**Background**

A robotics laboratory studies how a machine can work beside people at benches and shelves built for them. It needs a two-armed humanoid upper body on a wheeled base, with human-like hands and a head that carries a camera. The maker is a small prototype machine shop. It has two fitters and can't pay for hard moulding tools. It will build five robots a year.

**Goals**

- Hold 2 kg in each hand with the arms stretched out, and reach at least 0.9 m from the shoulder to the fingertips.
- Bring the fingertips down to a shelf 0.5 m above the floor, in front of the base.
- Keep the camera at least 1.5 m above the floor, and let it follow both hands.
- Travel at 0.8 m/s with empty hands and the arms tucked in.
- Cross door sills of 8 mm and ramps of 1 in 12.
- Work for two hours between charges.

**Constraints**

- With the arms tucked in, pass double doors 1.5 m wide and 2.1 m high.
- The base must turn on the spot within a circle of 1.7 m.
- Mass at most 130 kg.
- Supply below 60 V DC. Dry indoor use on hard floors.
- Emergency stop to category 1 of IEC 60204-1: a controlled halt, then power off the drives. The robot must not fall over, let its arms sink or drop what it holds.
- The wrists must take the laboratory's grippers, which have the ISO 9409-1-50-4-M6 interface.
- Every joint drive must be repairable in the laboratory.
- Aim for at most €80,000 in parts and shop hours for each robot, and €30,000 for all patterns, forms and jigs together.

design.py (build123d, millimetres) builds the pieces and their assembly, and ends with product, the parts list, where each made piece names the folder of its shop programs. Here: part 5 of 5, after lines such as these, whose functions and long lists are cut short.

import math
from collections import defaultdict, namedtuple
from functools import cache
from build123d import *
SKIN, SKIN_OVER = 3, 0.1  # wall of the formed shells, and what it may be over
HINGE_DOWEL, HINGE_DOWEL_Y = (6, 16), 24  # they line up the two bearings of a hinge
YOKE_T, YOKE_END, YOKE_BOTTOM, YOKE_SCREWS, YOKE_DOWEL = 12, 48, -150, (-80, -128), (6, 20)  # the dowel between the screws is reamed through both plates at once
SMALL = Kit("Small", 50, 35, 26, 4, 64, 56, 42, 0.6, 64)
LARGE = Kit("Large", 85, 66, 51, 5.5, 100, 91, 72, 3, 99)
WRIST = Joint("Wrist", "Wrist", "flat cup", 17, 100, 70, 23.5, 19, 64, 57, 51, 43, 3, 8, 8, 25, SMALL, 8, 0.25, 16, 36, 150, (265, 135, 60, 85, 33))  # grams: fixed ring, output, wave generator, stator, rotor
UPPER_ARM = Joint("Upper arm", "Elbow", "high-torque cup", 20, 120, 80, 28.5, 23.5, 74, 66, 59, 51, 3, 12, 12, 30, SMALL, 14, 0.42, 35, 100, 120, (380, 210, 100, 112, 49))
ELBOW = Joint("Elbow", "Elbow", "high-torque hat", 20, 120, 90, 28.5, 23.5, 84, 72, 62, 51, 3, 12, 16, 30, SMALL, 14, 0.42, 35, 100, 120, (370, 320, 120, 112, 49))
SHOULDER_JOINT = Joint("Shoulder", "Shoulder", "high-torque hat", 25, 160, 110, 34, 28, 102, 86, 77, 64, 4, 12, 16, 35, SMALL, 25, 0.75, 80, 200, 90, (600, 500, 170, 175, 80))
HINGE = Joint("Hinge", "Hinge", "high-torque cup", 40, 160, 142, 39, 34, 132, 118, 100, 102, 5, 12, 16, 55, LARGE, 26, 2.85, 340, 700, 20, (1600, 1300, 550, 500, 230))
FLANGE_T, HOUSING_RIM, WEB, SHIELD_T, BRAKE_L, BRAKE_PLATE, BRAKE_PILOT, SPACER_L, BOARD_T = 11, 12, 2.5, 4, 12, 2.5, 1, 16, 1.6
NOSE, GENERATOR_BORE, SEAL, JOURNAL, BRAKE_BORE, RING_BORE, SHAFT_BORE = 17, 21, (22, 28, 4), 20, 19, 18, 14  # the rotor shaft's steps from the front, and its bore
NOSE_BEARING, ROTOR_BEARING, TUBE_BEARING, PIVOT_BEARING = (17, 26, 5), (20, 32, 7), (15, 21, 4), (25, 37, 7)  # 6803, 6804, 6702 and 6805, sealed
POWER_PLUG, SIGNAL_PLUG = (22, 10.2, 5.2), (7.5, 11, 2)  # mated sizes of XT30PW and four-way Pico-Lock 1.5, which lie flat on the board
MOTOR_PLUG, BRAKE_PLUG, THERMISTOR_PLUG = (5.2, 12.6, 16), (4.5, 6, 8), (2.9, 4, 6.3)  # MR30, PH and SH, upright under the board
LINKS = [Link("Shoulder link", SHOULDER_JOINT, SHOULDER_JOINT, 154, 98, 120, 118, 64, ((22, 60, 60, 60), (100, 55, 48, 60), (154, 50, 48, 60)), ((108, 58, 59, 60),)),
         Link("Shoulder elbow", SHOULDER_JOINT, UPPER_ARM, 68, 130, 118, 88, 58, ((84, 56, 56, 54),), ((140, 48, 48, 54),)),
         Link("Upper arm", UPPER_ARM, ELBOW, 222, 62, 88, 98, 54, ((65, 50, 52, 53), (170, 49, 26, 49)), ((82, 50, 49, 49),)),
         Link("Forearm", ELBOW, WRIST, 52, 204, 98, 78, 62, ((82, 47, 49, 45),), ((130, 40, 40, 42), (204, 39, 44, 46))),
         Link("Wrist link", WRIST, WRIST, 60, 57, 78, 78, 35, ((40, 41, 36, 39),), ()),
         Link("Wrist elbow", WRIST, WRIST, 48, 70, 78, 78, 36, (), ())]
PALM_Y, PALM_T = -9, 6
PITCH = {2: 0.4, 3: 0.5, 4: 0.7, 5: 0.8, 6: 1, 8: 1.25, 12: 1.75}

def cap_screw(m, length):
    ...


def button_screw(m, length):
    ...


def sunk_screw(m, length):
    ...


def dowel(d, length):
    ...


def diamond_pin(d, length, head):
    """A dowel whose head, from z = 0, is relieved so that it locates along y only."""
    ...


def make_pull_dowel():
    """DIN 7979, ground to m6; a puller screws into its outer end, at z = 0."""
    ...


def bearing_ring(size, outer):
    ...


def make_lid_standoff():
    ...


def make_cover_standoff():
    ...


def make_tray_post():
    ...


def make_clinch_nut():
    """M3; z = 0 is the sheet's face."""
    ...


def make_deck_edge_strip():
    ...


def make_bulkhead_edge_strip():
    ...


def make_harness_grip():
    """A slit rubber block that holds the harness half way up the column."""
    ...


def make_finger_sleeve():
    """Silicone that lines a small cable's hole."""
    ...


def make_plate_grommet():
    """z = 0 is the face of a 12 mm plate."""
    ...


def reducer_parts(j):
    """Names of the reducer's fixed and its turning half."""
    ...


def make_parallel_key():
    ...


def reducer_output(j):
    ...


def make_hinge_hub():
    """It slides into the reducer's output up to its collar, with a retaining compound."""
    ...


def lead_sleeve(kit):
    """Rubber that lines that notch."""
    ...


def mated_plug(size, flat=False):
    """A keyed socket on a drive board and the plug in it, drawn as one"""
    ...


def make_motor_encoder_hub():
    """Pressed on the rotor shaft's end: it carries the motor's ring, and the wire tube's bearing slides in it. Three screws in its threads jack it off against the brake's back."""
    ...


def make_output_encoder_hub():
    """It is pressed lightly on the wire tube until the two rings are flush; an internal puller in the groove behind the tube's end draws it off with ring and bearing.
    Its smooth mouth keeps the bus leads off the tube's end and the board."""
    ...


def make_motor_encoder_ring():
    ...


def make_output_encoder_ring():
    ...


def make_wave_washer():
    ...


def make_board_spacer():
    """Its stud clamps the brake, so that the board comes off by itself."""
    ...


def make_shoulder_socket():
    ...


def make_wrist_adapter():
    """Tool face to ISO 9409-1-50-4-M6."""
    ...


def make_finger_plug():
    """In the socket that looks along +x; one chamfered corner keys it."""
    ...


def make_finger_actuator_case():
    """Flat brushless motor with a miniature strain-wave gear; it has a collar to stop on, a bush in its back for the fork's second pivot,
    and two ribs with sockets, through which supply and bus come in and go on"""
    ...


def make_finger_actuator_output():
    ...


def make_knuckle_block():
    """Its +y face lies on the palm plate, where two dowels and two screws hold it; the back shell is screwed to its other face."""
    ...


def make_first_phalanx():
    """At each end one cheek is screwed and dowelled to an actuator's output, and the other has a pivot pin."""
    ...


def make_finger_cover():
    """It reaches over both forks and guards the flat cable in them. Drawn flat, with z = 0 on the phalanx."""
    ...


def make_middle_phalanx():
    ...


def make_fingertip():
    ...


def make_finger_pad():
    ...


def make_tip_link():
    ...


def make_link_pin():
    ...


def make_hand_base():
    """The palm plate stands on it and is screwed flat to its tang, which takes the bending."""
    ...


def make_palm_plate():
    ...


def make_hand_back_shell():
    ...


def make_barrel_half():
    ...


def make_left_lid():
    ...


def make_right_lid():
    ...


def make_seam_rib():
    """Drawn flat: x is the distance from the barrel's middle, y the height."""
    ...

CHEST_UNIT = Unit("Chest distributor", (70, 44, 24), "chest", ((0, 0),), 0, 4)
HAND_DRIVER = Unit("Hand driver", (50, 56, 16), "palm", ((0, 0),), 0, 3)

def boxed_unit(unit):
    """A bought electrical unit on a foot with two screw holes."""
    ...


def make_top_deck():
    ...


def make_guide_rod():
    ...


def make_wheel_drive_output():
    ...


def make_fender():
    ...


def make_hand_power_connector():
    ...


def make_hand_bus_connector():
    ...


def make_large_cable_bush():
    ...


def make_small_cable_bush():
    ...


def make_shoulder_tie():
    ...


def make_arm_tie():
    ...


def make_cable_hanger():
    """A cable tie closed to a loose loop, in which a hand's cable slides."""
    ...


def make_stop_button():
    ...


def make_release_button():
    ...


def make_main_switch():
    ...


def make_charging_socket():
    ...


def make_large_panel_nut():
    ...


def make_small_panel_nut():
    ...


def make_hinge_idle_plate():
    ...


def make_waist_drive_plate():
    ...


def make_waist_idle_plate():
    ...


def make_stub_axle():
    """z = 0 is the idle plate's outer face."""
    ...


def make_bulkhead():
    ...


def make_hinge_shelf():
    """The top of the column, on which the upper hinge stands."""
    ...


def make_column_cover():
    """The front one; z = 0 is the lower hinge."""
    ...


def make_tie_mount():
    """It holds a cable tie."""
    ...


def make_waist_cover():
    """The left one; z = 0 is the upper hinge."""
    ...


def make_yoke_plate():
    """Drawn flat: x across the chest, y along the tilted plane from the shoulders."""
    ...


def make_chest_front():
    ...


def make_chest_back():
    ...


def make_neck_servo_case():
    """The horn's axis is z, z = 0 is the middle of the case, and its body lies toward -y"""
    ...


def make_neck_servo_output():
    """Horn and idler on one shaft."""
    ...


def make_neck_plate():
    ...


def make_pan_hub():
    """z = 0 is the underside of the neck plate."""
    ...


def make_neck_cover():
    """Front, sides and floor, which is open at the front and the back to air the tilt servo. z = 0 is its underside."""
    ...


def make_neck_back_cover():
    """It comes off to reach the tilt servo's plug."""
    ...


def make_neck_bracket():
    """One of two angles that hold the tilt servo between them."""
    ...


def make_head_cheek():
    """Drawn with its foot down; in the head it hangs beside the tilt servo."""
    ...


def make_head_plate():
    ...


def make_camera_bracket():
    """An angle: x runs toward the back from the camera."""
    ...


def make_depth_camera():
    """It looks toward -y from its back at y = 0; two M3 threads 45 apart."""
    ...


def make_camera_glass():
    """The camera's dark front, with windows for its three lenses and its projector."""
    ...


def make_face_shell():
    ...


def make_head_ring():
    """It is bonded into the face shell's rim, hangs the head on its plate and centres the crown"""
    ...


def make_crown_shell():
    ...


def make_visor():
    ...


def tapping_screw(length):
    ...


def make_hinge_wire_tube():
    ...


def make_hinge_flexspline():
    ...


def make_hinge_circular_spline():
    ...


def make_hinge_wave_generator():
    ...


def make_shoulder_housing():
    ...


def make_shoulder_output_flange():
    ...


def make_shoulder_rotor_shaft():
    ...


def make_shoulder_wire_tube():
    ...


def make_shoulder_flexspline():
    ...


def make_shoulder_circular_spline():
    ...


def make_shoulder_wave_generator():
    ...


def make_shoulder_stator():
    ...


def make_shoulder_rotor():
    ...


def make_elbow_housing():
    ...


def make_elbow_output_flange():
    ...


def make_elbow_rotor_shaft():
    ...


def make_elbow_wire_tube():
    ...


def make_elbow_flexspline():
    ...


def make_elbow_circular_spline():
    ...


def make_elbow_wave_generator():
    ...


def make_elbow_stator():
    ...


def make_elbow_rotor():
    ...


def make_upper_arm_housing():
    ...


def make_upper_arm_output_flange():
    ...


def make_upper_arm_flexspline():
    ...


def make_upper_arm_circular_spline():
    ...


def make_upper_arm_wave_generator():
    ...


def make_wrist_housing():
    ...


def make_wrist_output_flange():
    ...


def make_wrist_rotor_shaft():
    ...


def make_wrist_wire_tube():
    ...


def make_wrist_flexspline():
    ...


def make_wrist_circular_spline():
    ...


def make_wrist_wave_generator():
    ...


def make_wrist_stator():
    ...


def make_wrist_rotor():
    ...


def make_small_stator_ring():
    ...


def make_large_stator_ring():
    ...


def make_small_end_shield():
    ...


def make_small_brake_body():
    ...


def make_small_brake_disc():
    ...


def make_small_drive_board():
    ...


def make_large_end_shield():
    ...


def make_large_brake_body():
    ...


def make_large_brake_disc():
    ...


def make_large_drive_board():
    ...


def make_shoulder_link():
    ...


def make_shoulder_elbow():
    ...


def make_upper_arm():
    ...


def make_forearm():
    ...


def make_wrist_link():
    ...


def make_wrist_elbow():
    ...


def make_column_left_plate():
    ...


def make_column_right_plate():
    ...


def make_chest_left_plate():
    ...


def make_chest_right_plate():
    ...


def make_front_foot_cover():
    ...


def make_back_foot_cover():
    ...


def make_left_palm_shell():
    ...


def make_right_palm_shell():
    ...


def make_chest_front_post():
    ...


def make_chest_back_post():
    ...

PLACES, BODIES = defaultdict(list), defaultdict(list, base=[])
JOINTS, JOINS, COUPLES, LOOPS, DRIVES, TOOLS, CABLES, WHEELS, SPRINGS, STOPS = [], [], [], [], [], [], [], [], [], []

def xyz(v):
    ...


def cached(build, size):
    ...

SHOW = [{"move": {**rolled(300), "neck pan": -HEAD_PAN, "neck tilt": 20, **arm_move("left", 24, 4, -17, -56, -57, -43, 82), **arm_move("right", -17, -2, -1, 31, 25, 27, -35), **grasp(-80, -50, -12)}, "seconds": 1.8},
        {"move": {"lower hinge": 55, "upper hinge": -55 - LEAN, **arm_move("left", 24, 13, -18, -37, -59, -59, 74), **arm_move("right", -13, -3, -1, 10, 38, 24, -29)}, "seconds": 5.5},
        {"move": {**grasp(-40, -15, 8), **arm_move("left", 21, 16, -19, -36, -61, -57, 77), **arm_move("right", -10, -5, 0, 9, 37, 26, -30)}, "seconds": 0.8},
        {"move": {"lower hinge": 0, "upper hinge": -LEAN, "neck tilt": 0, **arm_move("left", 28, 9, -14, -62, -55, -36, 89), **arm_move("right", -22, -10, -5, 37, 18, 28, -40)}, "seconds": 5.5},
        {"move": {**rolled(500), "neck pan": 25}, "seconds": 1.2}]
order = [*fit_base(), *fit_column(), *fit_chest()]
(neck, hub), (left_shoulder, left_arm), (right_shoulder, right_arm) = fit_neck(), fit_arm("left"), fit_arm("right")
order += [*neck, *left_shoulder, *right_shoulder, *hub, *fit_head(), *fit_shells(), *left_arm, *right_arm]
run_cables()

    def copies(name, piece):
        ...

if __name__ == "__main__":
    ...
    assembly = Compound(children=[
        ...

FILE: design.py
        *copies("Nose bearing inner ring", bearing_ring(NOSE_BEARING, False)),  # Nose bearing inner ring
        *copies("Nose bearing outer ring", bearing_ring(NOSE_BEARING, True)),  # Nose bearing outer ring
        *copies("Tube bearing inner ring", bearing_ring(TUBE_BEARING, False)),  # Tube bearing inner ring
        *copies("Tube bearing outer ring", bearing_ring(TUBE_BEARING, True)),  # Tube bearing outer ring
        *copies("Large end shield", make_large_end_shield()),  # Large end shield
        *copies("Large stator ring", make_large_stator_ring()),  # Large stator ring
        *copies("Large lead sleeve", lead_sleeve(LARGE)),  # Large lead sleeve
        *copies("Hinge flexspline", make_hinge_flexspline()),  # Hinge flexspline
        *copies("Hinge circular spline", make_hinge_circular_spline()),  # Hinge circular spline
        *copies("Hinge wave generator", make_hinge_wave_generator()),  # Hinge wave generator
        *copies("Hinge hub", make_hinge_hub()),  # Hinge hub
        *copies("Hinge wire tube", make_hinge_wire_tube()),  # Hinge wire tube
        *copies("Wave washer", make_wave_washer()),  # Wave washer
        *copies("Large brake body", make_large_brake_body()),  # Large brake body
        *copies("Large brake disc", make_large_brake_disc()),  # Large brake disc
        *copies("Motor encoder hub", make_motor_encoder_hub()),  # Motor encoder hub
        *copies("Output encoder hub", make_output_encoder_hub()),  # Output encoder hub
        *copies("Motor encoder ring", make_motor_encoder_ring()),  # Motor encoder ring
        *copies("Output encoder ring", make_output_encoder_ring()),  # Output encoder ring
        *copies("Board spacer", make_board_spacer()),  # Board spacer
        *copies("Parallel key", make_parallel_key()),  # Parallel key
        *copies("Large drive board", make_large_drive_board()),  # Large drive board
        *copies("Power plug", mated_plug(POWER_PLUG, flat=True)),  # Power plug
        *copies("Signal plug", mated_plug(SIGNAL_PLUG, flat=True)),  # Signal plug
        *copies("Motor plug", mated_plug(MOTOR_PLUG)),  # Motor plug
        *copies("Brake plug", mated_plug(BRAKE_PLUG)),  # Brake plug
        *copies("Thermistor plug", mated_plug(THERMISTOR_PLUG)),  # Thermistor plug
        *copies("Hinge idle plate", make_hinge_idle_plate()),  # Hinge idle plate
        *copies("Stub axle", make_stub_axle()),  # Stub axle
        *copies("Deck edge strip", make_deck_edge_strip()),  # Deck edge strip
        *copies("Top deck", make_top_deck()),  # Top deck
        *copies("Seam rib", make_seam_rib()),  # Seam rib
        *copies("Harness grip", make_harness_grip()),  # Harness grip
        *copies("Bulkhead", make_bulkhead()),  # Bulkhead
        *copies("Bulkhead edge strip", make_bulkhead_edge_strip()),  # Bulkhead edge strip
        *copies("Hinge shelf", make_hinge_shelf()),  # Hinge shelf
        *copies("Column right plate", make_column_right_plate()),  # Column right plate
        *copies("Pivot bearing inner ring", bearing_ring(PIVOT_BEARING, False)),  # Pivot bearing inner ring
        *copies("Pivot bearing outer ring", bearing_ring(PIVOT_BEARING, True)),  # Pivot bearing outer ring
        *copies("Column left plate", make_column_left_plate()),  # Column left plate
        *copies("Waist drive plate", make_waist_drive_plate()),  # Waist drive plate
        *copies("Waist idle plate", make_waist_idle_plate()),  # Waist idle plate
        *copies("Cover standoff", make_cover_standoff()),  # Cover standoff
        *copies("Column cover", make_column_cover()),  # Column cover
        *copies("Tie mount", make_tie_mount()),  # Tie mount
        *copies("Front foot cover", make_front_foot_cover()),  # Front foot cover
        *copies("Back foot cover", make_back_foot_cover()),  # Back foot cover
        *copies("Chest right plate", make_chest_right_plate()),  # Chest right plate
        *copies("Chest left plate", make_chest_left_plate()),  # Chest left plate
        *copies("Plate grommet", make_plate_grommet()),  # Plate grommet
        *copies("Chest distributor", cached(boxed_unit, CHEST_UNIT)),  # Chest distributor
        *copies("Yoke plate", make_yoke_plate()),  # Yoke plate
        *copies("Waist cover", make_waist_cover()),  # Waist cover
        *copies("Neck plate", make_neck_plate()),  # Neck plate
        *copies("Neck servo case", make_neck_servo_case()),  # Neck servo case
        *copies("Neck servo output", make_neck_servo_output()),  # Neck servo output
        *copies("Pan hub", make_pan_hub()),  # Pan hub
        *copies("Shoulder socket", make_shoulder_socket()),  # Shoulder socket
        *copies("Shoulder housing", make_shoulder_housing()),  # Shoulder housing
        *copies("Shoulder stator", make_shoulder_stator()),  # Shoulder stator
        *copies("Shoulder rotor shaft", make_shoulder_rotor_shaft()),  # Shoulder rotor shaft
        *copies("Shoulder rotor", make_shoulder_rotor()),  # Shoulder rotor
        *copies("Shoulder flexspline", make_shoulder_flexspline()),  # Shoulder flexspline
        *copies("Shoulder circular spline", make_shoulder_circular_spline()),  # Shoulder circular spline
        *copies("Shoulder wave generator", make_shoulder_wave_generator()),  # Shoulder wave generator
        *copies("Shoulder output flange", make_shoulder_output_flange()),  # Shoulder output flange
        *copies("Shoulder wire tube", make_shoulder_wire_tube()),  # Shoulder wire tube
        *copies("Shoulder link", make_shoulder_link()),  # Shoulder link
        *copies("Pull dowel", make_pull_dowel()),  # Pull dowel
        *copies("Shoulder elbow", make_shoulder_elbow()),  # Shoulder elbow
        *copies("Elbow housing", make_elbow_housing()),  # Elbow housing
        *copies("Elbow stator", make_elbow_stator()),  # Elbow stator
        *copies("Elbow rotor shaft", make_elbow_rotor_shaft()),  # Elbow rotor shaft
        *copies("Elbow rotor", make_elbow_rotor()),  # Elbow rotor
        *copies("Small end shield", make_small_end_shield()),  # Small end shield
        *copies("Small stator ring", make_small_stator_ring()),  # Small stator ring
        *copies("Small lead sleeve", lead_sleeve(SMALL)),  # Small lead sleeve
        *copies("Elbow flexspline", make_elbow_flexspline()),  # Elbow flexspline
        *copies("Elbow circular spline", make_elbow_circular_spline()),  # Elbow circular spline
        *copies("Elbow wave generator", make_elbow_wave_generator()),  # Elbow wave generator
        *copies("Elbow output flange", make_elbow_output_flange()),  # Elbow output flange
        *copies("Elbow wire tube", make_elbow_wire_tube()),  # Elbow wire tube
        *copies("Small brake body", make_small_brake_body()),  # Small brake body
        *copies("Small brake disc", make_small_brake_disc()),  # Small brake disc
        *copies("Small drive board", make_small_drive_board()),  # Small drive board
        *copies("Upper arm housing", make_upper_arm_housing()),  # Upper arm housing
        *copies("Upper arm flexspline", make_upper_arm_flexspline()),  # Upper arm flexspline
        *copies("Upper arm circular spline", make_upper_arm_circular_spline()),  # Upper arm circular spline
        *copies("Upper arm wave generator", make_upper_arm_wave_generator()),  # Upper arm wave generator
        *copies("Upper arm output flange", make_upper_arm_output_flange()),  # Upper arm output flange
        *copies("Upper arm", make_upper_arm()),  # Upper arm
        *copies("Forearm", make_forearm()),  # Forearm
        *copies("Wrist housing", make_wrist_housing()),  # Wrist housing
        *copies("Wrist stator", make_wrist_stator()),  # Wrist stator
        *copies("Wrist rotor shaft", make_wrist_rotor_shaft()),  # Wrist rotor shaft
        *copies("Wrist rotor", make_wrist_rotor()),  # Wrist rotor
        *copies("Wrist flexspline", make_wrist_flexspline()),  # Wrist flexspline
        *copies("Wrist circular spline", make_wrist_circular_spline()),  # Wrist circular spline
        *copies("Wrist wave generator", make_wrist_wave_generator()),  # Wrist wave generator
        *copies("Wrist output flange", make_wrist_output_flange()),  # Wrist output flange
        *copies("Wrist wire tube", make_wrist_wire_tube()),  # Wrist wire tube
        *copies("Wrist link", make_wrist_link()),  # Wrist link
        *copies("Wrist elbow", make_wrist_elbow()),  # Wrist elbow
        *copies("Wrist adapter", make_wrist_adapter()),  # Wrist adapter
        *copies("Hand base", make_hand_base()),  # Hand base
        *copies("Palm plate", make_palm_plate()),  # Palm plate
        *copies("Hand driver", cached(boxed_unit, HAND_DRIVER)),  # Hand driver
        *copies("Left palm shell", make_left_palm_shell()),  # Left palm shell
        *copies("Knuckle block", make_knuckle_block()),  # Knuckle block
        *copies("First phalanx", make_first_phalanx()),  # First phalanx
        *copies("Middle phalanx", make_middle_phalanx()),  # Middle phalanx
        *copies("Finger actuator case", make_finger_actuator_case()),  # Finger actuator case
        *copies("Finger actuator output", make_finger_actuator_output()),  # Finger actuator output
        *copies("Finger plug", make_finger_plug()),  # Finger plug
        *copies("Finger cover", make_finger_cover()),  # Finger cover
        *copies("Fingertip", make_fingertip()),  # Fingertip
        *copies("Finger pad", make_finger_pad()),  # Finger pad
        *copies("Link pin", make_link_pin()),  # Link pin
        *copies("Finger sleeve", make_finger_sleeve()),  # Finger sleeve
        *copies("Tip link", make_tip_link()),  # Tip link
        *copies("Hand back shell", make_hand_back_shell()),  # Hand back shell
        *copies("Large cable bush", make_large_cable_bush()),  # Large cable bush
        *copies("Small cable bush", make_small_cable_bush()),  # Small cable bush
        *copies("Right palm shell", make_right_palm_shell()),  # Right palm shell
        *copies("Shoulder tie", make_shoulder_tie()),  # Shoulder tie
        *copies("Arm tie", make_arm_tie()),  # Arm tie
        *copies("Cable hanger", make_cable_hanger()),  # Cable hanger
        *copies("Crown shell", make_crown_shell()),  # Crown shell
        *copies("Visor", make_visor()),  # Visor
        *copies("Neck cover", make_neck_cover()),  # Neck cover
        *copies("Neck back cover", make_neck_back_cover()),  # Neck back cover
        *copies("Neck bracket", make_neck_bracket()),  # Neck bracket
        *copies("Head cheek", make_head_cheek()),  # Head cheek
        *copies("Clinch nut", make_clinch_nut()),  # Clinch nut
        *copies("Face shell", make_face_shell()),  # Face shell
        *copies("Head ring", make_head_ring()),  # Head ring
        *copies("Head plate", make_head_plate()),  # Head plate
        *copies("Camera bracket", make_camera_bracket()),  # Camera bracket
        *copies("Depth camera", make_depth_camera()),  # Depth camera
        *copies("Camera glass", make_camera_glass()),  # Camera glass
        *copies("Chest front post", make_chest_front_post()),  # Chest front post
        *copies("Chest front", make_chest_front()),  # Chest front
        *copies("Chest back post", make_chest_back_post()),  # Chest back post
        *copies("Chest back", make_chest_back()),  # Chest back
        *copies("Stop button", make_stop_button()),  # Stop button
        *copies("Release button", make_release_button()),  # Release button
        *copies("Large panel nut", make_large_panel_nut()),  # Large panel nut
        *copies("Hand power connector", make_hand_power_connector()),  # Hand power connector
        *copies("Hand bus connector", make_hand_bus_connector()),  # Hand bus connector
        *copies("Small panel nut", make_small_panel_nut()),  # Small panel nut
        *copies("Fender", make_fender()),  # Fender
        *copies("Barrel half", make_barrel_half()),  # Barrel half
        *copies("Lid standoff", make_lid_standoff()),  # Lid standoff
        *copies("Left lid", make_left_lid()),  # Left lid
        *copies("Main switch", make_main_switch()),  # Main switch
        *copies("Right lid", make_right_lid()),  # Right lid
        *copies("Charging socket", make_charging_socket()),  # Charging socket
        *copies("Button screw M3x10", button_screw(3, 10)),  # Button screw M3x10
        *copies("Button screw M3x12", button_screw(3, 12)),  # Button screw M3x12
        *copies("Button screw M3x16", button_screw(3, 16)),  # Button screw M3x16
        *copies("Button screw M3x25", button_screw(3, 25)),  # Button screw M3x25
        *copies("Button screw M3x8", button_screw(3, 8)),  # Button screw M3x8
        *copies("Button screw M4x10", button_screw(4, 10)),  # Button screw M4x10
        *copies("Button screw M4x16", button_screw(4, 16)),  # Button screw M4x16
        *copies("Countersunk screw M4x12", sunk_screw(4, 12)),  # Countersunk screw M4x12
        *copies("Countersunk screw M4x16", sunk_screw(4, 16)),  # Countersunk screw M4x16
        *copies("Diamond pin 3x10", diamond_pin(3, 10, 10 - PALM_T)),  # Diamond pin 3x10
        *copies("Diamond pin 6x16", diamond_pin(*HINGE_DOWEL, HINGE_DOWEL[1] / 2)),  # Diamond pin 6x16
        *copies("Pin 3x6", dowel(3, 6)),  # Pin 3x6
        *copies("Pin 3x10", dowel(3, 10)),  # Pin 3x10
        *copies("Pin 3x26", dowel(3, 26)),  # Pin 3x26
        *copies("Pin 6x16", dowel(6, 16)),  # Pin 6x16
        *copies("Pin 6x20", dowel(*YOKE_DOWEL)),  # Pin 6x20
        *copies("Pin 8x24", dowel(8, 24)),  # Pin 8x24
        *copies("Screw M2x6", cap_screw(2, 6)),  # Screw M2x6
        *copies("Screw M3x10", cap_screw(3, 10)),  # Screw M3x10
        *copies("Screw M3x12", cap_screw(3, 12)),  # Screw M3x12
        *copies("Screw M3x16", cap_screw(3, 16)),  # Screw M3x16
        *copies("Screw M3x25", cap_screw(3, 25)),  # Screw M3x25
        *copies("Screw M3x30", cap_screw(3, 30)),  # Screw M3x30
        *copies("Screw M3x8", cap_screw(3, 8)),  # Screw M3x8
        *copies("Screw M4x10", cap_screw(4, 10)),  # Screw M4x10
        *copies("Screw M4x12", cap_screw(4, 12)),  # Screw M4x12
        *copies("Screw M4x16", cap_screw(4, 16)),  # Screw M4x16
        *copies("Screw M4x20", cap_screw(4, 20)),  # Screw M4x20
        *copies("Screw M4x35", cap_screw(4, 35)),  # Screw M4x35
        *copies("Screw M4x8", cap_screw(4, 8)),  # Screw M4x8
        *copies("Screw M5x12", cap_screw(5, 12)),  # Screw M5x12
        *copies("Screw M5x20", cap_screw(5, 20)),  # Screw M5x20
        *copies("Screw M5x55", cap_screw(5, 55)),  # Screw M5x55
        *copies("Screw M6x16", cap_screw(6, 16)),  # Screw M6x16
        *copies("Screw M6x20", cap_screw(6, 20)),  # Screw M6x20
        *copies("Screw M6x25", cap_screw(6, 25)),  # Screw M6x25
        *copies("Screw M8x25", cap_screw(8, 25)),  # Screw M8x25
        *copies("Screw M8x30", cap_screw(8, 30)),  # Screw M8x30
        *copies("Tapping screw 2.9x13", tapping_screw(13)),  # Tapping screw 2.9x13
        *copies("Tapping screw 2.9x9.5", tapping_screw(9.5)),  # Tapping screw 2.9x9.5
    ])

    def made(material, finish):
        return {"material": material, "finish": finish}

    def bought(name, material, finish, grams, piece=None, **more):
        threads = [{"male": False, "d": h.d, "pitch": PITCH[h.d], "from": xyz(h.at), "to": xyz(h.at + h.along * h.depth)} for holes in (piece.holes.values() if piece else []) for h in holes if h.tap]
        threads += more.pop("threads", [])
        return {"bought": name, "material": material, "finish": finish, "grams": grams, **({"threads": threads} if threads else {}), **more}

    def stud(m, length):
        return [{"male": True, "d": m, "pitch": PITCH[m], "from": [0, 0, 0], "to": [0, 0, length]}]

    def panel(d, male):
        return [{"male": male, "d": d, "pitch": 1, "from": [0, 0, 0 if male else -SKIN], "to": [0, 0, -12 if male else -SKIN - 4]}]

    ALUMINIUM, SHEET_METAL = "aluminium 6061-T6", "aluminium 5052-H32"
    WHITE, GREY, DARK_GREY, BLACK = "#eeeeea paint", "#9c9a92 paint", "#6c6c68 paint", "#17181b paint"
    pieces = {}
    for names, entry in (
            (["Bottom deck"], made("mild steel S235", BLACK)),  # its weight lies where it steadies the base
            (["Middle deck", "Top deck", "Deck post", "Wheel bracket", "Seam rib"], made(ALUMINIUM, "#202124 anodised aluminium")),
            (["Castor cap"], made("mild steel S235", "blackened steel")),  # their weight keeps the rear castors down
            (["Outrigger", "Wrist adapter", "Knuckle block", "First phalanx", "Middle phalanx", "Fingertip"], made(ALUMINIUM, "#17181b anodised aluminium")),
            (["Wheel hub", "Hinge drive plate", "Hinge idle plate", "Waist drive plate", "Waist idle plate", "Column left plate", "Column right plate", "Chest left plate", "Chest right plate", "Bulkhead", "Hinge shelf", "Yoke plate", "Neck plate", "Pan hub",
              "Shoulder socket", "Hand base", "Palm plate", "Electronics tray", "Motor encoder hub", "Output encoder hub"], made(ALUMINIUM, "aluminium")),
            (["Battery strap", "Battery stop", "Neck bracket", "Head cheek", "Head plate", "Camera bracket"], made(SHEET_METAL, "aluminium")), (["Wheel spring"], made("spring steel", "blackened steel")),
            ([link.name for link in LINKS], made("aluminium A356", BLACK)), (["Stub axle"], made("alloy steel 42CrMo4", "blackened steel")), (["Tip link"], made("stainless steel 304", "stainless steel")),
            (["Battery rail"], made("acetal (POM)", "black plastic")), (["Finger cover"], made(SHEET_METAL, "#17181b anodised aluminium")),
            (["Barrel half", "Left lid", "Right lid", "Face shell", "Crown shell"], made("ABS", WHITE)), (["Chest front", "Chest back"], made("ABS", GREY)),
            (["Fender", "Neck cover", "Neck back cover"], made("PETG", WHITE)), (["Head ring"], made("PETG", "white plastic")), (["Front foot cover", "Back foot cover"], made("PETG", "#c9cac8 paint")),
            (["Column cover"], made("ABS", DARK_GREY)), (["Waist cover"], made("PETG", DARK_GREY)), (["Hand back shell", "Left palm shell", "Right palm shell"], made("PETG", BLACK)), (["Visor"], made("resin", BLACK))):
        pieces |= {name: entry for name in names}
    for j in (HINGE, SHOULDER_JOINT, UPPER_ARM, ELBOW, WRIST):
        reducer = f"strain wave reducer, {j.form} unit {j.size} with crossed roller bearing, {j.ratio} to 1, cam bore {NOSE}, keyed hub {GENERATOR_BORE}"
        motor, (fixed, turning) = f"frameless torque motor {j.kit.motor} x {j.stack}, bore {j.kit.rotor_bore}, {j.motor_nm} N m, 48 V, with thermistor", reducer_parts(j)
        pieces |= {f"{j.name} housing": made(ALUMINIUM, "aluminium"), "Hinge hub" if j is HINGE else f"{j.name} output flange": made(ALUMINIUM, "aluminium"),
                   f"{j.core} wire tube": made("stainless steel 304", "stainless steel"), f"{j.core} rotor shaft": made("alloy steel 42CrMo4", "steel"),
                   fixed: bought(reducer, "alloy steel", "grey steel", j.grams[0]), turning: bought(reducer, "bearing steel", "bright steel", j.grams[1], cached(reducer_output, j)),
                   f"{j.name} wave generator": bought(reducer, "alloy steel", "brass", j.grams[2]),
                   f"{j.core} stator": bought(motor, "laminated silicon steel and copper", "copper", j.grams[3]), f"{j.core} rotor": bought(motor, "steel ring with neodymium magnets", "nickel", j.grams[4])}
    for kit, grams in ((SMALL, 95), (LARGE, 290)):
        brake = f"spring-applied brake, flat, {kit.brake_nm} N m, 48 V, bore {BRAKE_BORE} with keyway, pilot {ROTOR_BEARING[1]} x {BRAKE_PILOT}, closing in 30 ms"
        pieces |= {f"{kit.name} end shield": made(ALUMINIUM, "aluminium"), f"{kit.name} stator ring": made(ALUMINIUM, "aluminium"), f"{kit.name} drive board": made("FR4", "green"),
                   f"{kit.name} brake body": bought(brake, "steel", "zinc steel", grams), f"{kit.name} brake disc": bought(brake, "steel with friction lining", "brown", round(grams / 8))}
    pieces = {name: {"folder": name.lower().replace(" ", "_"), **entry} if "bought" not in entry else entry for name, entry in pieces.items()}
    standards = {"Screw": "ISO4762", "Button screw": "ISO7380", "Countersunk screw": "ISO10642", "Tapping screw": "TAPPING", "Pin": "ISO2338"}
    for name in PLACES:
        kind, _, size = name.rpartition(" ")
        if kind in standards:
            pieces[name] = {"bought": f"{standards[kind]} {size}"} | ({} if kind == "Pin" else {"finish": "zinc steel"})
    castor, servo = "swivel castor 90 x 28, M12 x 25, 70 kg, crowned polyurethane tread of 55 Shore D", "geared servo actuator 12 V, 3 N m, absolute encoder"
    camera = "depth camera 90 x 25 x 25, USB 5 V 3 W"
    finger, wheel = "finger servo actuator 24 V, flat brushless motor with 100 to 1 gear, 0.25 N m, two sockets for supply and bus", "wheel servo gear motor 48 V 400 W with brake and encoder, planetary 20 to 1"
    pieces |= {
        "Rotor bearing inner ring": {"bought": "BEARING 6804"}, "Rotor bearing outer ring": {"bought": "BEARING 6804"},
        "Nose bearing inner ring": {"bought": "BEARING 6803"}, "Nose bearing outer ring": {"bought": "BEARING 6803"},
        "Tube bearing inner ring": {"bought": "BEARING 6702"}, "Tube bearing outer ring": {"bought": "BEARING 6702"},
        "Pivot bearing inner ring": {"bought": "BEARING 6805"}, "Pivot bearing outer ring": {"bought": "BEARING 6805"},
        "Shaft seal": bought("radial shaft seal G 22 x 28 x 4", "rubber NBR", "black rubber", 2), "Wave washer": bought("wave washer 21 x 25.2 x 0.25, free height 2", "spring steel", "blackened steel", 0.3),
        "Motor encoder ring": bought("magnetic encoder ring 45, bore 30, nonius 32/31, pole width 2, for iC-MU200", "steel with magnetised rubber", "#303030 plastic", 16),
        "Output encoder ring": bought("magnetic encoder ring 29, bore 15, nonius 32/31, pole width 1.28, for iC-MU", "steel with magnetised rubber", "#303030 plastic", 4),
        "Power plug": bought("connector pair XT30PW, 15 A, 30 A peak", "PA6 and brass", "#e0b800 plastic", 2.5), "Motor plug": bought("connector pair MR30, three poles, 15 A, 30 A peak", "PA6 and brass", "#e0b800 plastic", 2.5),
        "Signal plug": bought("connector pair Pico-Lock 1.5, four poles, 3 A", "plastic", "black plastic", 0.3), "Brake plug": bought("connector pair JST PH, two poles, 2 A", "plastic", "white plastic", 0.2),
        "Thermistor plug": bought("connector pair JST SH, two poles", "plastic", "white plastic", 0.1),
        "Pull dowel": bought("dowel pin with internal thread DIN 7979, 6 x 12", "hardened steel", "blackened steel", 2), "Finger pad": bought("self-adhesive grip pad 24 x 7 x 1.5", "rubber NBR", "black rubber", 0.3),
        "Guide rod": bought("precision shaft 12 x 200, hard anodised, both ends tapped M6", "aluminium", "#303236 anodised aluminium", 58, make_guide_rod()),
        "Guide bush": bought("flanged plain bush 12 x 14 x 15, dry running", "acetal (POM)", "#e0d080 plastic", 1), "Bump sleeve": bought("polyamide tube 15 x 1.5, cut to length", "PA12", "black plastic", 7),
        "Wheel drop switch": bought("inductive safety sensor 24 V, two channels, range 4 mm", "plastic", "#e0b800 plastic", 20),
        "Release button": bought("hold-to-run key button 16 mm, 60 V 5 A", "zinc", "nickel", 20, threads=panel(16, True)),
        "Board spacer": bought("hexagon standoff M3 x 16, male and female, stud 12", "steel", "zinc steel", 3, make_board_spacer(), threads=stud(3, -12)),
        "Diamond pin 3x10": bought("diamond locating pin 3 x 10, head 4 long", "hardened steel", "bright steel", 0.5), "Diamond pin 6x16": bought("diamond locating pin 6 x 16, head 8 long", "hardened steel", "bright steel", 3),
        "Cover standoff": bought("hexagon standoff M4 stud, M3 thread, 7 across flats, 8 long", "brass", "nickel", 3, make_cover_standoff(), threads=stud(4, -8)),
        "Link pin": bought("headed grooved pin 2 x 5", "hardened steel", "bright steel", 0.2),
        "Finger actuator case": bought(finger, "aluminium", "#303030 plastic", 24), "Finger actuator output": bought(finger, "steel", "bright steel", 6, make_finger_actuator_output()),
        "Neck servo case": bought(servo, "aluminium", "black plastic", 145, make_neck_servo_case()), "Neck servo output": bought(servo, "aluminium", "aluminium", 20, make_neck_servo_output()),
        "Wheel drive case": bought(wheel, "aluminium and steel", "black paint", 2700), "Wheel drive output": bought(wheel, "steel", "bright steel", 550, make_wheel_drive_output()),
        "Wheel tyre": bought("solid tyre 170 x 44, bore 140", "polyurethane rubber", "black rubber", 380),
        "Castor head": bought(castor, "zinc steel", "black paint", 80, threads=stud(12, 25)), "Castor fork": bought(castor, "zinc steel", "black paint", 170),
        "Castor wheel": bought(castor, "PP", "#b4b6b8 plastic", 60), "Castor tyre": bought(castor, "TPU", "#3a3b3d rubber", 95),
        "Battery": bought("lithium-ion battery 48 V 20 Ah with protection board, thermistor, 80 A fuse, 10 A charging fuse and plugs", "cells in a plastic case", "#24406e plastic", 7000),
        "Computer": bought("industrial computer 24 V 45 W with fan, CAN and Ethernet", "aluminium", "#404347 paint", 800),
        "Converter": bought("DC converter 48 V to 24 V, 200 W", "aluminium", "aluminium", 300), "Safety relay": bought("safety relay 24 V, two channels, with contacts delayed by 1.2 s, two sensor inputs and radio stop receiver", "plastic", "#e0b800 plastic", 220),
        "Inertial sensor": bought("inertial sensor 24 V 1 W, CAN", "aluminium", "#d06010 paint", 45), "Brake chopper": bought("regeneration clamp 56 V 200 W", "aluminium", "#b89a40 paint", 220),
        "Wheel amplifier": bought("servo amplifier 48 V, 12 A, 35 A peak, CAN, with separate inputs for logic and brake supply", "aluminium", "#303236 paint", 300), "Contactor": bought("DC contactor 48 V 100 A with a linked 10 A make contact, coil 24 V, with precharge", "plastic", "#d8d8d0 plastic", 280),
        "Fuse block": bought("fuse and distribution block 58 V, 80 A, with ten branch fuses", "plastic", "black plastic", 140), "Chest distributor": bought("fused distributor for three 48 V rails; on the logic rail converters for 24 V 100 W and 12 V 30 W, and hubs for CAN and USB", "aluminium", "#404347 paint", 130),
        "Hand driver": bought("driver for ten finger servo actuators, 24 V, five ports fused at 1 A, CAN", "aluminium", "green plastic", 60),
        "Depth camera": bought(camera, "aluminium", "#8c8e92 paint", 68, make_depth_camera()), "Camera glass": bought(camera, "glass", "#101114 plastic", 4),
        "Finger plug": bought("micro connector plug, four poles, keyed, friction lock, 1 A", "plastic", "white plastic", 0.02),
        "Shoulder tie": bought("cable tie 4.8 x 450, nylon, 220 N", "pa66", "black plastic", 3, set=True), "Arm tie": bought("cable tie 4.8 x 370, nylon, 220 N", "pa66", "black plastic", 2.5, set=True),
        "Cable hanger": bought("cable tie 3.6 x 140, nylon, 180 N", "pa66", "black plastic", 0.6, set=True),
        "Lid standoff": bought("hexagon standoff M4 x 45, male and female", "brass", "nickel", 14, make_lid_standoff(), threads=stud(4, -8)),
        "Chest front post": bought("hexagon standoff M6 stud, M4 thread, 10 across flats, long", "aluminium", "aluminium", 22, make_chest_front_post(), threads=stud(6, -10)),
        "Chest back post": bought("hexagon standoff M6 stud, M4 thread, 10 across flats, short", "aluminium", "aluminium", 10, make_chest_back_post(), threads=stud(6, -10)),
        "Stop button": bought("emergency stop button 22 mm, mushroom 40, two openers", "plastic", "#c81818 plastic", 60, threads=panel(22, True)),
        "Main switch": bought("battery isolator with key, 22 mm, 60 V 80 A", "plastic", "black plastic", 70, threads=panel(22, True)), "Charging socket": bought("charging socket 16 mm, 60 V 10 A", "zinc", "nickel", 20, threads=panel(16, True)),
        "Hand power connector": bought("circular connector, 22 mm panel socket with keyed angled plug for a 10 mm cable, 10 A", "zinc", "black plastic", 50, threads=panel(22, True)),
        "Hand bus connector": bought("circular connector, 16 mm panel socket with keyed angled plug for a 5 mm cable, 5 pins", "zinc", "black plastic", 25, threads=panel(16, True)),
        "Plate grommet": bought("sleeve grommet for a 16 mm hole, 12 long", "rubber EPDM", "black rubber", 1.5), "Harness grip": bought("slit cable entry block 28 x 40, four cables", "rubber EPDM", "black rubber", 15),
        "Deck edge strip": bought("edge protection strip 12 x 1.5, cut to length", "rubber EPDM", "black rubber", 3), "Bulkhead edge strip": bought("edge protection strip 15 x 1.5, cut to length", "rubber EPDM", "black rubber", 3),
        "Large cable bush": bought("collared cable bush 13 x 20, bore 10", "rubber EPDM", "black rubber", 2), "Small cable bush": bought("collared cable bush 13 x 20, bore 5", "rubber EPDM", "black rubber", 3),
        "Small lead sleeve": bought("edge protection strip 4 x 0.8, 29 long", "rubber EPDM", "black rubber", 0.1), "Large lead sleeve": bought("edge protection strip 4 x 0.8, 31 long", "rubber EPDM", "black rubber", 0.1),
        "Finger sleeve": bought("silicone sleeving 3 x 4.2, cut to length", "silicone", "black rubber", 0.04), "Tie mount": bought("self-adhesive cable tie mount 20 x 20", "PA6", "white plastic", 1),
        "Parallel key": bought("parallel key DIN6885 A 2 x 2 x 6, steel C45", "steel C45", "bright steel", 0.18), "Clinch nut": {"bought": "CLINCH M3"},
        "Castor shim": bought("pack of shim washers 13 x 37, 2 thick", "steel", "blackened steel", 15), "Battery pad": bought("self-adhesive foam strip 25 x 6, cut to length", "foam", "black rubber", 3),
        "Tray post": bought("hexagon standoff M6 stud, M4 thread, 10 across flats, 150 long", "aluminium", "aluminium", 35, make_tray_post(), threads=stud(6, -8)),
        "Large panel nut": bought("panel nut M22 x 1", "brass", "nickel", 8, threads=panel(22, False)), "Small panel nut": bought("panel nut M16 x 1", "brass", "nickel", 5, threads=panel(16, False))}

    product = {
        "name": "Dual-arm humanoid on a wheeled base", "yearly": 5, "pieces": pieces, "bodies": dict(BODIES), "joins": JOINS, "loops": LOOPS, "couples": COUPLES,
        # With its castors swung inward the base would tip from 375 N m on the lower hinge, and its rear castors go light at 296; both payloads add 12 to each. That is for 125 kg, and the limits are set on the weighed robot. The controller narrows the ranges together:
        # it keeps the arms off the body, the camera at least 1.5 m above the floor, and that load, which it both works out and measures in the hinge, under what lightens the castors. With the chest upright and the hands in front, the column has its whole bend.
        # It ties the speed to that load: 1 m/s up to 20 N m, 0.6 m/s up to 100, 0.3 m/s up to 170, and beyond that the wheels stand braked and the lower hinge turns at 10 deg/s.
        # Castors that a sill stops dead then give about 37, 13 and 3 J, and it takes more than 64, 38 and 20 to topple it, and a stop within one second leaves all castors on the floor.
        "joints": JOINTS, "stops": STOPS, "springs": SPRINGS,
        # These loads are within the hinges' rated torque, and an arm that is stretched out with its payload is within that of all its joints; at rest the brakes hold them.
        "drives": DRIVES, "tools": TOOLS,
        "rolls": {"along": [0, -1, 0], "wheels": WHEELS},
        "order": order,
        # Supply: battery 48 V 20 Ah, fused at 80 A > main switch > fuse block > three rails.
        #   Drive rail, 48 V, 60 A peak, behind two contactors in series, with the regeneration clamp across it. Its branches:
        #     20 A > two wheel amplifiers (35 A peak) > wheel servos, brakes and encoders;
        #     15 A > lower hinge board > upper hinge board;
        #     30 A > column harness > chest distributors > 15 A for each arm, board to board. The orange leads have 1.5 mm2, and their plugs bear 15 A, and 30 A at the peak.
        #   Brake rail, 48 V, through the contactors' linked contacts. Without it no brake opens and no joint's bridge switches. Its branches:
        #     2 A > wheel amplifiers > wheel brakes; 2 A > both hinge boards; 4 A > column harness > chest distributors > 2 A for each arm, whose seven brakes and gate drivers take 1.1 A.
        #   Logic rail, 48 V, ahead of the contactors, so that it stays on through every stop. Its branches:
        #     2 A > controllers of the wheel amplifiers; 2 A > both hinge boards; 5 A > converter, 24 V 8 A > computer, safety relay, inertial sensor;
        #     7.5 A > column harness > chest distributors > their converters, their hubs for CAN and USB, and 2 A for each arm's controllers and encoders.
        #   The column's 12 mm orange cable has 2 x 4 mm2 for the drive rail, and 3 x 1 mm2 for logic rail, brake rail and their return.
        #   The green leads carry logic rail, brake rail and CAN from board to board on 0.25 mm2 and 3 A contacts, behind those 2 A fuses; each board has its own fuse of 0.5 A on both rails.
        #   Each joint board drives its motor (red lead; small sizes 4 A and 12 A peak, large 7 A and 20 A peak), reads its thermistor (white lead), releases its brake (yellow lead) and reads both encoder rings with chips on its underside.
        #   Each chest distributor, 24 V 4 A from the logic rail > connector on the back > outside cable > hand driver > each finger's knuckle actuator > flat cable > its middle actuator.
        #     At 12 V 2.5 A each feeds one neck servo; the camera has 5 V and USB from the right one. In a stop, fingers and neck stand still under power: the hands keep their grip and the head its place.
        #   Stop button, two channels > safety relay, stop category 1 of IEC 60204-1. Its instant contact > computer: every drive brakes to rest within one second and closes its brake.
        #     Its delayed contacts > both contactor coils: after 1.2 s drive and brake rails lose power, whatever the computer does.
        #   Each wheel drop switch, which sees its bracket in the last 3 mm of droop > an input of its own on the safety relay > computer. It opens no contactor:
        #     the arms stop, the column may only straighten, and the wheels stay live at 0.1 m/s, so that the robot backs off by itself, or creeps over a ramp's foot.
        #   Release button, while it is held > brake rail from the logic rail, with the drive rail dead: the wheel brakes open, so that the robot can be pushed, and the one joint that is chosen on the computer can be moved by hand.
        "cables": CABLES,
        "show": SHOW,
        "spec": {"grams": 110000, "volts": 48},
    }
